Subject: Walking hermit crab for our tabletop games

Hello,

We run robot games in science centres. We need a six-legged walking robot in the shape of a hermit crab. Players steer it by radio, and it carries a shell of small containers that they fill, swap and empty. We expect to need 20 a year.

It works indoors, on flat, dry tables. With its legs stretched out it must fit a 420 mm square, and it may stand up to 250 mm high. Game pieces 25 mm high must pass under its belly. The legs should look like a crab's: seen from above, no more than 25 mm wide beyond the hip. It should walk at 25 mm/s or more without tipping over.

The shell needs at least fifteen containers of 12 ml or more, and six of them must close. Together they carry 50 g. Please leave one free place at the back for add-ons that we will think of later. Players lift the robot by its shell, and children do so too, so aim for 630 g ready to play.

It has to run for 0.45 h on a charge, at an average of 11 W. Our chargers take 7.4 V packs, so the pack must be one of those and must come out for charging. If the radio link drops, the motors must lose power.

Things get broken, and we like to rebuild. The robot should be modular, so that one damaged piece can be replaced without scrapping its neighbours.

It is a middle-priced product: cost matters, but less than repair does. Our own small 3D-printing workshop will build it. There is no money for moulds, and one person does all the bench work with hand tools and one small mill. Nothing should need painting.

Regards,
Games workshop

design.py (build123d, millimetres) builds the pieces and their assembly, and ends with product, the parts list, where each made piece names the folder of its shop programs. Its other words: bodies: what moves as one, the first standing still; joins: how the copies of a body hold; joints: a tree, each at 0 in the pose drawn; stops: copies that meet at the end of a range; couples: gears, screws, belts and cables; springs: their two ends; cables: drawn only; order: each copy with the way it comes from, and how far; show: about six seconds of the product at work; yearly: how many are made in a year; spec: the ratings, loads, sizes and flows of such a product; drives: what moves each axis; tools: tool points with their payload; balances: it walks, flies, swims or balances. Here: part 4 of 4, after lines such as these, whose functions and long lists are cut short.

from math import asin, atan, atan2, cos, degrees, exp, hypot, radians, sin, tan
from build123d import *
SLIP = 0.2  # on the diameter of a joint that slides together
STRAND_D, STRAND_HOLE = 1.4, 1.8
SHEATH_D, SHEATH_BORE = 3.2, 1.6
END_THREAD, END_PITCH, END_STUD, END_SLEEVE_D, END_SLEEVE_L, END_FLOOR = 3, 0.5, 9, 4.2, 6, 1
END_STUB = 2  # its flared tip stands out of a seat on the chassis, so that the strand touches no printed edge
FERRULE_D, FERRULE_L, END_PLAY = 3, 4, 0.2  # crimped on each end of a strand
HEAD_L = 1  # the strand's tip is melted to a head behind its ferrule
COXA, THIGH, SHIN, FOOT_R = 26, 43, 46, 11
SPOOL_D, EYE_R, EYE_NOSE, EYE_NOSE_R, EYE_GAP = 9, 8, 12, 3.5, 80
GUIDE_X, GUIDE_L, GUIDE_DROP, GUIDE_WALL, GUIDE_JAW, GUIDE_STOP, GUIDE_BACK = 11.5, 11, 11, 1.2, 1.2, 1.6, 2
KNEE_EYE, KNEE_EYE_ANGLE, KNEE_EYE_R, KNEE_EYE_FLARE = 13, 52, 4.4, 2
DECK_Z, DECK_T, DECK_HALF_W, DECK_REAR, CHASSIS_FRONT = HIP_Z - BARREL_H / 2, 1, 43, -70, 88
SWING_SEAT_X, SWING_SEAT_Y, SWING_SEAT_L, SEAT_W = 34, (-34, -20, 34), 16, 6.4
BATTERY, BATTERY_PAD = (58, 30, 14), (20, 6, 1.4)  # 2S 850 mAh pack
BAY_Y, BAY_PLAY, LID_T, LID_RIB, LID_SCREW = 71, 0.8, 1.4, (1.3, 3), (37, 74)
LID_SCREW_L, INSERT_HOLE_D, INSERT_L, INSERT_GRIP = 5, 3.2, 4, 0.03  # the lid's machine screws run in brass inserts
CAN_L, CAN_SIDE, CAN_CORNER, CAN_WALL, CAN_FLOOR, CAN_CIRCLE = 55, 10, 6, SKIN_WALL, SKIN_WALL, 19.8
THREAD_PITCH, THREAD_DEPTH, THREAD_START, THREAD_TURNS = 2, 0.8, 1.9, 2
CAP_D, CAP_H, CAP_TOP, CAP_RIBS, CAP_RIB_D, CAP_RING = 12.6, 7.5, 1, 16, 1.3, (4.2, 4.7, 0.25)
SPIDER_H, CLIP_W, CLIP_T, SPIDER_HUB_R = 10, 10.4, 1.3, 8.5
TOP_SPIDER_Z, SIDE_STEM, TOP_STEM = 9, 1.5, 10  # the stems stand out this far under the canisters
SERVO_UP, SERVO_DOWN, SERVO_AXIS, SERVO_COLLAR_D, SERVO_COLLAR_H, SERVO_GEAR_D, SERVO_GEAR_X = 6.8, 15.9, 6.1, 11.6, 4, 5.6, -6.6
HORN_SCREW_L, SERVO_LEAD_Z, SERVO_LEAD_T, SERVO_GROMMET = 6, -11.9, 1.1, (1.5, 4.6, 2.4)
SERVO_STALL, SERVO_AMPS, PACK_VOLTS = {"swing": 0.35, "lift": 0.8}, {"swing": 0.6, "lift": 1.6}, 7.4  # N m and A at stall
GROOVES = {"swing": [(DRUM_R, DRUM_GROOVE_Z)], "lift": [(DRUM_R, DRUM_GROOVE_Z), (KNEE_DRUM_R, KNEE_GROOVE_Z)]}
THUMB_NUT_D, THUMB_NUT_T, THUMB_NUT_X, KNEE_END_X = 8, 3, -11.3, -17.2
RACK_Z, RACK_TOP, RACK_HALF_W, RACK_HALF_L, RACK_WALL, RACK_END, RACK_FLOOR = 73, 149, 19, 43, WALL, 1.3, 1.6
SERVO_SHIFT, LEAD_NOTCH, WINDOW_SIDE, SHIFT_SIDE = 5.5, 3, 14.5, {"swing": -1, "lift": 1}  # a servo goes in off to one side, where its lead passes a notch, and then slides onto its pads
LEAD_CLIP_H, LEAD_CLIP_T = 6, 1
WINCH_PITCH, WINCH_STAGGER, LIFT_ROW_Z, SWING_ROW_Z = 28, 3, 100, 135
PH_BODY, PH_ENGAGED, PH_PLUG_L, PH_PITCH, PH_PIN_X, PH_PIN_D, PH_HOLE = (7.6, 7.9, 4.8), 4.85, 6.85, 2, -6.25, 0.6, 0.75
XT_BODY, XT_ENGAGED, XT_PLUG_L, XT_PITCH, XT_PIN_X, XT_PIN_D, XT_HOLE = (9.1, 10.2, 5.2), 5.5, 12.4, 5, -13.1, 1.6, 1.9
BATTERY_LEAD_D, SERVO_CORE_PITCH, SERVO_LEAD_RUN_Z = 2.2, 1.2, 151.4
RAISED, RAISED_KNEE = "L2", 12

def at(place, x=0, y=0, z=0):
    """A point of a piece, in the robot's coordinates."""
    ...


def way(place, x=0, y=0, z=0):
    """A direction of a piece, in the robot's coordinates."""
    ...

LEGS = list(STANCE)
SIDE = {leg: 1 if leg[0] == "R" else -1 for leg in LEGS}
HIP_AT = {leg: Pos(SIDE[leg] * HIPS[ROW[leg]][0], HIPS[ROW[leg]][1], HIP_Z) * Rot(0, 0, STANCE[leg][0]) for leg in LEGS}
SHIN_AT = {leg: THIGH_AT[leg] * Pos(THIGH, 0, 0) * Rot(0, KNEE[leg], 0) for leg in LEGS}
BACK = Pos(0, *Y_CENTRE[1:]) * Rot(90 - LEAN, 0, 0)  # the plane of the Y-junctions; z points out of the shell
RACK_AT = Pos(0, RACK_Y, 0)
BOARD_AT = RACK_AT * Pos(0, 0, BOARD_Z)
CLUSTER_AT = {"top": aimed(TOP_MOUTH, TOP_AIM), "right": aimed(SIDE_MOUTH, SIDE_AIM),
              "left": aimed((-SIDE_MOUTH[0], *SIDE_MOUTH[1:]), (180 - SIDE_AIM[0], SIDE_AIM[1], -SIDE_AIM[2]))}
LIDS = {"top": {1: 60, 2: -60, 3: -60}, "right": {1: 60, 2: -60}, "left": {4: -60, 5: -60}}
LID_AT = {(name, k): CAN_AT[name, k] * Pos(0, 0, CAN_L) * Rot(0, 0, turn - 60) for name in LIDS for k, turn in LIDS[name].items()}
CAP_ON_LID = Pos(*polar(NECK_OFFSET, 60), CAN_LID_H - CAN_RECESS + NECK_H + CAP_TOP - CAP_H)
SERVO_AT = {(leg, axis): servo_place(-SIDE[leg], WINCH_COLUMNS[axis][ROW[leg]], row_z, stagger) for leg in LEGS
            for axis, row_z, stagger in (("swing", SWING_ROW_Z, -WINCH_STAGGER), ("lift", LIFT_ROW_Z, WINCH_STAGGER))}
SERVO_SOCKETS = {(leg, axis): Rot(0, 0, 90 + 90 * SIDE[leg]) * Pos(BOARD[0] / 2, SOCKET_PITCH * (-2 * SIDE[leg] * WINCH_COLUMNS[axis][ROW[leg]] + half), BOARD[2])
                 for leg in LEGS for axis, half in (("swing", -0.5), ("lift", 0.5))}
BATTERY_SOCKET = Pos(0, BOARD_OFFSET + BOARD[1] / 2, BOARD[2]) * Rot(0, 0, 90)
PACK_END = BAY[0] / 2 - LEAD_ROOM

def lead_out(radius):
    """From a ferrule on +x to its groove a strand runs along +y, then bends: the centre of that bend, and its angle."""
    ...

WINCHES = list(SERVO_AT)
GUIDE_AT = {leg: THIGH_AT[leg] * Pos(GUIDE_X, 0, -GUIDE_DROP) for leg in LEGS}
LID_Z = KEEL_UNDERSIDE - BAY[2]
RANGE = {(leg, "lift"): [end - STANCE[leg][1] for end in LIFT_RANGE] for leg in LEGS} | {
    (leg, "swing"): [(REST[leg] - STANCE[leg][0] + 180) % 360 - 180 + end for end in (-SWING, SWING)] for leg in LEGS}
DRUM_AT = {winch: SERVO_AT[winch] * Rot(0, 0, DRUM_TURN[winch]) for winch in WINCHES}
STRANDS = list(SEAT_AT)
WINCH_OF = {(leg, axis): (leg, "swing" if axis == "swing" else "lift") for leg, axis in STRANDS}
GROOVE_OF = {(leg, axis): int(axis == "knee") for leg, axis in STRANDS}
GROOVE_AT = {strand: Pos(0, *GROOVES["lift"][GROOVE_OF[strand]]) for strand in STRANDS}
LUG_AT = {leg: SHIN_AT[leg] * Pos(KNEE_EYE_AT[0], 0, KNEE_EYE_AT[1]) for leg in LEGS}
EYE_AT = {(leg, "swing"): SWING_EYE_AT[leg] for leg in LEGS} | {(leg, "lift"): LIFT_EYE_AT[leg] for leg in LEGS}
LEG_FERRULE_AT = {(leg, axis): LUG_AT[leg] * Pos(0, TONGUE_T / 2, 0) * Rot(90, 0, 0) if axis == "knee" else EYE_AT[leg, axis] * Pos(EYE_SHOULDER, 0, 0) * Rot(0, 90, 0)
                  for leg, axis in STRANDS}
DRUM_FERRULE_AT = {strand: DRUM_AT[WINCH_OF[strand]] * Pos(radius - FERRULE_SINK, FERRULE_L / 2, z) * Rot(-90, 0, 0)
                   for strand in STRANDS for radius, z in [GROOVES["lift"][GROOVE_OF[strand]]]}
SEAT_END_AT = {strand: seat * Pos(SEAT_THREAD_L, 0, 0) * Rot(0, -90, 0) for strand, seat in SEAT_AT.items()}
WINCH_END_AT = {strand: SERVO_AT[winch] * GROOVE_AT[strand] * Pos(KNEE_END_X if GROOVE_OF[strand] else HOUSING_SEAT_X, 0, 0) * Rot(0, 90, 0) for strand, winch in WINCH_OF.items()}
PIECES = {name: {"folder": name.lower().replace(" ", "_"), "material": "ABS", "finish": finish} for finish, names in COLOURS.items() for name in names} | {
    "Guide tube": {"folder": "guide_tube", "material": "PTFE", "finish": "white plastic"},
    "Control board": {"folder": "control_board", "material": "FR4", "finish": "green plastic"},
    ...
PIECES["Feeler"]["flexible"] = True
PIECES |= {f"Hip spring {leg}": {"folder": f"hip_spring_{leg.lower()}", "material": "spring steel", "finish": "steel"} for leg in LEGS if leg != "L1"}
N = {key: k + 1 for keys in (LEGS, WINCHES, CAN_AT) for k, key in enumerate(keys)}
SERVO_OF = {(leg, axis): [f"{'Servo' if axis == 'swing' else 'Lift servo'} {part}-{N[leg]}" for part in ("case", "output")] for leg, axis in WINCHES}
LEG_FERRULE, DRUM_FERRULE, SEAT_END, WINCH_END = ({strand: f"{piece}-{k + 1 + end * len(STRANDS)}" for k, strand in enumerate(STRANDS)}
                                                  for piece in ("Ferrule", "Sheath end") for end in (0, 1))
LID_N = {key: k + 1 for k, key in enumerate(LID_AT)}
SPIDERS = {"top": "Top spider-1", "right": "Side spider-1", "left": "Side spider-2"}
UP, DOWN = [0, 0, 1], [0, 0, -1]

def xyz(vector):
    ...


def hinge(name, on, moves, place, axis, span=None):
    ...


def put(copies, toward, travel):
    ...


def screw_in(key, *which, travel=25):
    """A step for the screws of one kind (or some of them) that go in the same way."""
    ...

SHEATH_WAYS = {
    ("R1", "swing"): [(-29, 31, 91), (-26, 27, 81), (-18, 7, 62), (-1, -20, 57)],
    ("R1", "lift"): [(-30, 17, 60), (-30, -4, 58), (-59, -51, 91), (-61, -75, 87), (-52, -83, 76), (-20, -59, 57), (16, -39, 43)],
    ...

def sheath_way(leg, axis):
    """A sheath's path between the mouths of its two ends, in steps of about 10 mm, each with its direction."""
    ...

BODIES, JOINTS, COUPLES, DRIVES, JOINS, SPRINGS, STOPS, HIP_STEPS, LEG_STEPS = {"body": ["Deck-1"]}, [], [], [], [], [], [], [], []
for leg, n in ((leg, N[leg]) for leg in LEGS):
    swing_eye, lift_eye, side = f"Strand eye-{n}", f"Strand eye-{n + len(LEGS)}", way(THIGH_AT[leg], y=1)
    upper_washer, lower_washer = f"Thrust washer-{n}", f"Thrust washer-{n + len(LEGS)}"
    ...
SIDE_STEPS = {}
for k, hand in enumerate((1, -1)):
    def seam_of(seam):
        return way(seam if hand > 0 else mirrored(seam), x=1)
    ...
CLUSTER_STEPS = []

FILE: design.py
for stem, (name, spider_copy) in enumerate(SPIDERS.items()):
    out, lids = way(CLUSTER_AT[name], z=1), {k: LID_N[name, k] for k in LIDS[name]}
    cans = [f"Canister-{N[name, k]}" for k in range(6)]
    JOINS += [[copy, spider_copy, "snap"] for copy in cans] + [[f"Canister lid-{j}", cans[k], "snap"] for k, j in lids.items()]
    for k, j in lids.items():  # a cap screws down on the rim of its neck
        BODIES[f"cap {j}"] = [f"Cap-{j}"]
        JOINTS.append(hinge(f"cap {j}", "body", f"cap {j}", LID_AT[name, k] * CAP_ON_LID, out, [0, 360 * (THREAD_TURNS + 1)]) | {"type": "screw", "pitch": THREAD_PITCH, "comes_out": True})
    tab = [put("Tab grip-1", -out, 10), screw_in("tab")] if name == "top" else []
    caps = [put(f"Cap-{j}", out, CAP_H) | {"lead": THREAD_PITCH, "at": xyz((LID_AT[name, k] * CAP_ON_LID).position)} for k, j in lids.items()]
    CLUSTER_STEPS += [{"group": f"{name} cluster", "steps": [{"put": [spider_copy]}, *tab, put(cans, out, CAN_L + 2), put([f"Canister lid-{j}" for j in lids.values()], out, 8), *caps]},
                      put(f"@{name} cluster", out, 70), screw_in("stem", stem, travel=CAN_L + 20)]

BANK_STEPS, HOUSING_STEPS, DRUM_STEPS, PLUG_STEPS = [], [], [], [put("Battery plug-1", [0, 1, 0], 8)]
JOINS += [["Battery socket-1", "Control board-1", "solder"], ["Battery plug-1", "Battery socket-1", "press"],
          ["Battery pad-1", "Keel-1", "glue"], ["Battery pad-2", "Keel-1", "glue"],
          ["Lid insert-1", "Keel-1", "press"], ["Lid insert-2", "Keel-1", "press"]]
for hand in (1, -1):
    winches, out = [winch for winch in WINCHES if SIDE[winch[0]] != hand], [hand, 0, 0]
    bank = [N[winch] for winch in winches]
    PLUG_STEPS.append(put([f"Servo plug-{w}" for w in bank], out, 8))
    for leg, axis in winches:
        strands, housing, drum_copy = [strand for strand in STRANDS if WINCH_OF[strand] == (leg, axis)], f"{axis.capitalize()} housing-{N[leg]}", f"{axis.capitalize()} drum-{N[leg]}"
        shift, feed = way(SERVO_AT[leg, axis], y=SHIFT_SIDE[axis]) * SERVO_SHIFT, way(SERVO_AT[leg, axis], x=-1)
        BANK_STEPS += [{"put": SERVO_OF[leg, axis], "path": [xyz(shift), [20 * hand, 0, 0]]}, screw_in("servo", N[leg, axis] - 1)]
        trim = [put(f"Thumb nut-{N[leg]}", out, THUMB_NUT_D)] if axis == "lift" else []
        HOUSING_STEPS += [{"group": f"{axis} housing {leg}", "steps": [{"put": [housing]}, *trim, *[put(WINCH_END[strand], feed, END_STUD + 1) for strand in strands]]},
                          put(f"@{axis} housing {leg}", out, 15), screw_in("housing", N[leg, axis] - 1)]
        DRUM_STEPS += [{"group": f"{axis} drum {leg}", "steps": [{"put": [drum_copy]}, put([DRUM_FERRULE[strand] for strand in strands], way(DRUM_AT[leg, axis], x=1), 5)]},
                       put(f"@{axis} drum {leg}", out, 12), put(f"Horn screw-{N[leg, axis]}", out, 12)]

# A sheath gets both its ends on the bench, and is spun into its seat on the chassis. Its housing is spun onto the other end before it goes on its servo;
# a knee's end is drawn in by the thumb nut. A strand gets its first ferrule on the bench, and goes into its leg with its eye. It is fed through,
# lifted out of the empty housing, and crimped at its mark in the open; then it is hooked in and wound on, and the drum goes onto the horn.
# The servos' offsets set swing and lift, and the thumb nuts the knees.
ORDER = [
    {"put": ["Deck-1"]}, *HIP_STEPS,
    {"group": "keel", "steps": [{"put": ["Keel-1"]}, put(["Lid insert-1", "Lid insert-2"], DOWN, INSERT_L + 1)]},
    put("@keel", DOWN, 10), screw_in("keel"),
    *[put(SEAT_END[strand], way(place, z=-1), SWING_SEAT_L + END_STUB) for strand, place in SEAT_END_AT.items()], *LEG_STEPS,
    {"group": "rack", "steps": [{"put": ["Servo rack-1"]}, put("Sheath holder-4", [0, -1, 0], 10), screw_in("rack holder")]},
    put("@rack", UP, 20), screw_in("rack"), *BANK_STEPS, *HOUSING_STEPS,
    {"group": "right frame", "steps": SIDE_STEPS[1]},
    {"group": "left frame", "steps": SIDE_STEPS[-1]},
    {"group": "frame", "steps": [{"put": ["@right frame"]}, put("Centre piece-1", [-1, 0, 0], 12), put("Frame bridge-1", [-1, 0, 0], 12), put("@left frame", [-1, 0, 0], 12),
                                 put("Sheath holder-3", way(BACK, z=-1), 12), screw_in("junction holder"), put("Cluster hub-1", [0, -1, 0], 9), screw_in("hub")]},
    put("@frame", [0, -1, 0], 15), screw_in("bridge"), *DRUM_STEPS,
    {"group": "board", "steps": [{"put": ["Control board-1"]}, put(["Battery socket-1", *[f"Servo socket-{N[winch]}" for winch in WINCHES]], UP, 5)]},
    put("@board", UP, 20), screw_in("board"), put(["Feeler-1", "Feeler-2"], [0, 1, 0], 10), screw_in("feeler"),
    *CLUSTER_STEPS, put(["Battery pad-1", "Battery pad-2"], DOWN, 16), put("Battery-1", DOWN, 16), put("Battery lid-1", DOWN, 5), screw_in("lid"), *PLUG_STEPS]


def point(body, place, x=0, y=0, z=0, heading=(1, 0, 0)):
    """A point of a cable, given in a piece's coordinates."""
    return [body, xyz(at(place, x, y, z)), xyz(way(place, *heading))]


def cable(diameter, finish, points):
    return {"d": diameter, "finish": finish, "through": points}


def sheath_and_strand(leg, axis):
    """A sheath between the floors of its two ends, and its strand from the head in the drum to the one in an eye, or behind the shin's lug."""
    strand, out, up, down = (leg, axis), (-1, 0, 0), (0, 0, 1), (0, 0, -1)
    start, seat, winch = WINCH_END_AT[strand], SEAT_END_AT[strand], WINCH_OF[strand]
    sheath = [point("body", start, z=-END_FLOOR, heading=down), *[["body", xyz(place), xyz(heading)] for place, heading in sheath_way(leg, axis)],
              point("body", seat, z=-END_FLOOR, heading=up)]
    drum_body, (radius, groove) = "{} {} drum".format(*winch), GROOVES["lift"][GROOVE_OF[strand]]
    wound = [*[point(drum_body, DRUM_FERRULE_AT[strand], z=z, heading=up) for z in (-FERRULE_L - HEAD_L, 0)],
             point(drum_body, DRUM_AT[winch] * Rot(0, 0, lead_out(radius)[2]), radius, 0, groove, heading=(0, 1, 0)),
             point("body", SERVO_AT[winch] * GROOVE_AT[strand], heading=out)]
    if axis == "knee":
        thigh, link, lug = f"{leg} thigh", f"{leg} shin", LUG_AT[leg]
        pull = (lug.position - at(GUIDE_AT[leg], GUIDE_L)).normalized()
        bare = [point(f"{leg} hip", HIP_AT[leg], COXA - 3, 0, -GUIDE_DROP), point(thigh, GUIDE_AT[leg]), point(thigh, GUIDE_AT[leg], GUIDE_L),
                [link, xyz(at(lug, y=-STRAND_D / 2) - pull * (KNEE_EYE_FLARE + STRAND_D / 2)), xyz(pull)]]
    else:
        link = f"{leg} {axis} eye"
        bare = [point(link, EYE_AT[strand], EYE_NOSE, heading=out)]
    tip = {"swing": f"{leg} hip", "lift": f"{leg} thigh", "knee": link}[axis]  # in an eye, the strand's head lies against the spool
    bare += [point(body, LEG_FERRULE_AT[strand], z=z, heading=down) for body, z in ((link, 0), (tip, -FERRULE_L - HEAD_L))]
    colours = ("#e6c3c0 PTFE sheath", "#f2600f nylon cord") if axis == "swing" else ("#d3d9e6 PTFE sheath", "#1d1d1f nylon cord")  # the sheaths are translucent
    return [cable(SHEATH_D, colours[0], sheath), cable(STRAND_D, colours[1], wound + sheath + [point("body", seat, z=END_STUD, heading=up)] + bare)]


def servo_core(winch, k, colour):
    """One core of a servo's flat lead: up the inside of the rack, out under the board, and round its edge into the plug."""
    servo = SERVO_AT[winch] * Pos(SERVO_AXIS + SERVO_GROMMET[0], -k * SERVO_CORE_PITCH, SERVO_LEAD_Z)
    plug = BOARD_AT * SERVO_SOCKETS[winch] * Pos(PH_PLUG_L - PH_ENGAGED, k * PH_PITCH, PH_BODY[2] / 2)
    bend, rise = (plug.position.Z - SERVO_LEAD_RUN_Z) / 2, SWING_ROW_Z - LIFT_ROW_Z
    between_servos = [point("body", servo, x, -4) for x in (10, rise - 4.5)] if winch[1] == "lift" else []
    return cable(SERVO_LEAD_T, f"{colour} rubber", [
        point("body", servo), *between_servos, point("body", plug, -12, 0, -2 * bend), point("body", plug, 1, 0, -2 * bend),
        point("body", plug, 1 + bend, 0, -bend, heading=UP), point("body", plug, 1, heading=(-1, 0, 0)), point("body", plug, heading=(-1, 0, 0))])


def battery_lead(hand, finish):
    """Out of the pack's end, up through the keel, through the clip on the rack's front, and round into the plug."""
    pack, turn = Pos(PACK_END, BAY_Y + 5 + hand * BATTERY_LEAD_D * 0.6, LID_Z + BATTERY[2] / 2), 3 * BATTERY_LEAD_D
    clip = RACK_AT * Pos(hand * (BATTERY_LEAD_D + SLIP) / 2, RACK_HALF_L + (BATTERY_LEAD_D + SLIP) / 2, RACK_Z)
    plug, bend = BOARD_AT * BATTERY_SOCKET * Pos(XT_PLUG_L - XT_ENGAGED, -hand * XT_PITCH / 2, XT_BODY[2] / 2), 8
    return cable(BATTERY_LEAD_D, finish, [
        point("body", pack), point("body", pack, turn, 0, turn, heading=UP), point("body", pack, turn, 0, DECK_Z - pack.position.Z, heading=UP),
        point("body", clip, heading=UP), point("body", clip, z=LEAD_CLIP_H, heading=UP),
        point("body", clip, z=SWING_ROW_Z - RACK_Z - 2 * bend, heading=UP), point("body", plug, bend, 0, -bend, heading=UP), point("body", plug, heading=(-1, 0, 0))])


# Rails: the pack gives 7.4 V, 15 A at most, through its two 18 AWG leads, the XT30 plug, a 15 A fuse and the main switch's MOSFET.
#   Each bank of six servos has a MOSFET and a shunt, and takes the pack's 7.4 V: 6.6 A with all stalled (1.6 A a lift servo, 0.6 A a swing servo).
#   A regulator gives 3.3 V, 0.35 A to the logic.
# Servos: each has its own driver and potentiometer, and a flat three-core lead (ground, 7.4 V, pulse) to a 2 A PH socket on its side of the board.
#   A PCA9685 gives the twelve pulses. The ESP32-C3 is steered by radio, and reads the pack's voltage and each bank's current.
# Stop: the main switch cuts all rails, and both banks are off unless the controller holds their enable line high. Its firmware, which is
#   not part of this design, has to drop that line within 0.5 s of losing its link, under 6.6 V, or when a bank's current shows a stall for 2 s.
#   A lift servo also cuts itself out when it stalls. There are no brakes.
CABLES = [line for leg, axis in SHEATH_WAYS for line in sheath_and_strand(leg, axis)] + [
    servo_core(winch, k, colour) for winch in WINCHES for k, colour in zip((-1, 0, 1), ("brown", "red", "orange"))] + [
    battery_lead(-1, "red rubber"), battery_lead(1, "black rubber")]

# It walks on alternate tripods. The servos make it heavy in front, so each stride has its middle ahead of the hip's rest
TRIPODS = [("R1", "L2", "R3"), ("L1", "R2", "L3")]
STRIDE, STRIDE_AHEAD, STEP_UP, SET_DOWN = 16, 5, 22, {leg: 17 if leg == RAISED else 0 for leg in LEGS}
SHOW = []
for stepping in TRIPODS * 2:
    SHOW += [{"move": {f"{leg} lift": SET_DOWN[leg] - STEP_UP for leg in stepping}, "seconds": 0.35},
             {"move": {f"{leg} swing": sum(RANGE[leg, "swing"]) / 2 + SIDE[leg] * (STRIDE_AHEAD + (STRIDE if leg in stepping else -STRIDE)) for leg in LEGS}, "seconds": 0.75},
             {"move": {f"{leg} lift": SET_DOWN[leg] for leg in stepping}, "seconds": 0.35}]

product = {
    "name": "Modular hermit-crab hexapod robot",
    "yearly": 20,
    "pieces": PIECES,
    "bodies": BODIES,
    "joins": JOINS,
    "joints": JOINTS,
    "stops": STOPS,
    "couples": COUPLES,
    "springs": SPRINGS,
    "drives": DRIVES,
    "balances": True,
    "cables": CABLES,
    "order": ORDER,
    "show": SHOW,
    "tools": [{"on": "Top spider-1", "at": xyz(at(CLUSTER_AT["top"], z=TOP_SPIDER_Z + SPIDER_H)), "payload_kg": 0.05}],
    "spec": {"grams": 630,
             "volts": PACK_VOLTS, "watts": 11, "run_hours": 0.45,
             # With its sheaths and strands, and by its sliced filament, it comes to 0.73 kg. The middle foot of a tripod bears half of that and the payload, 3.8 N.
             "loads": [{"on": "Shin cover-2", "newtons": 5, "way": UP, "at": xyz(at(SHIN_AT["R2"], SHIN) - Vector(0, 0, FOOT_R))}]}}
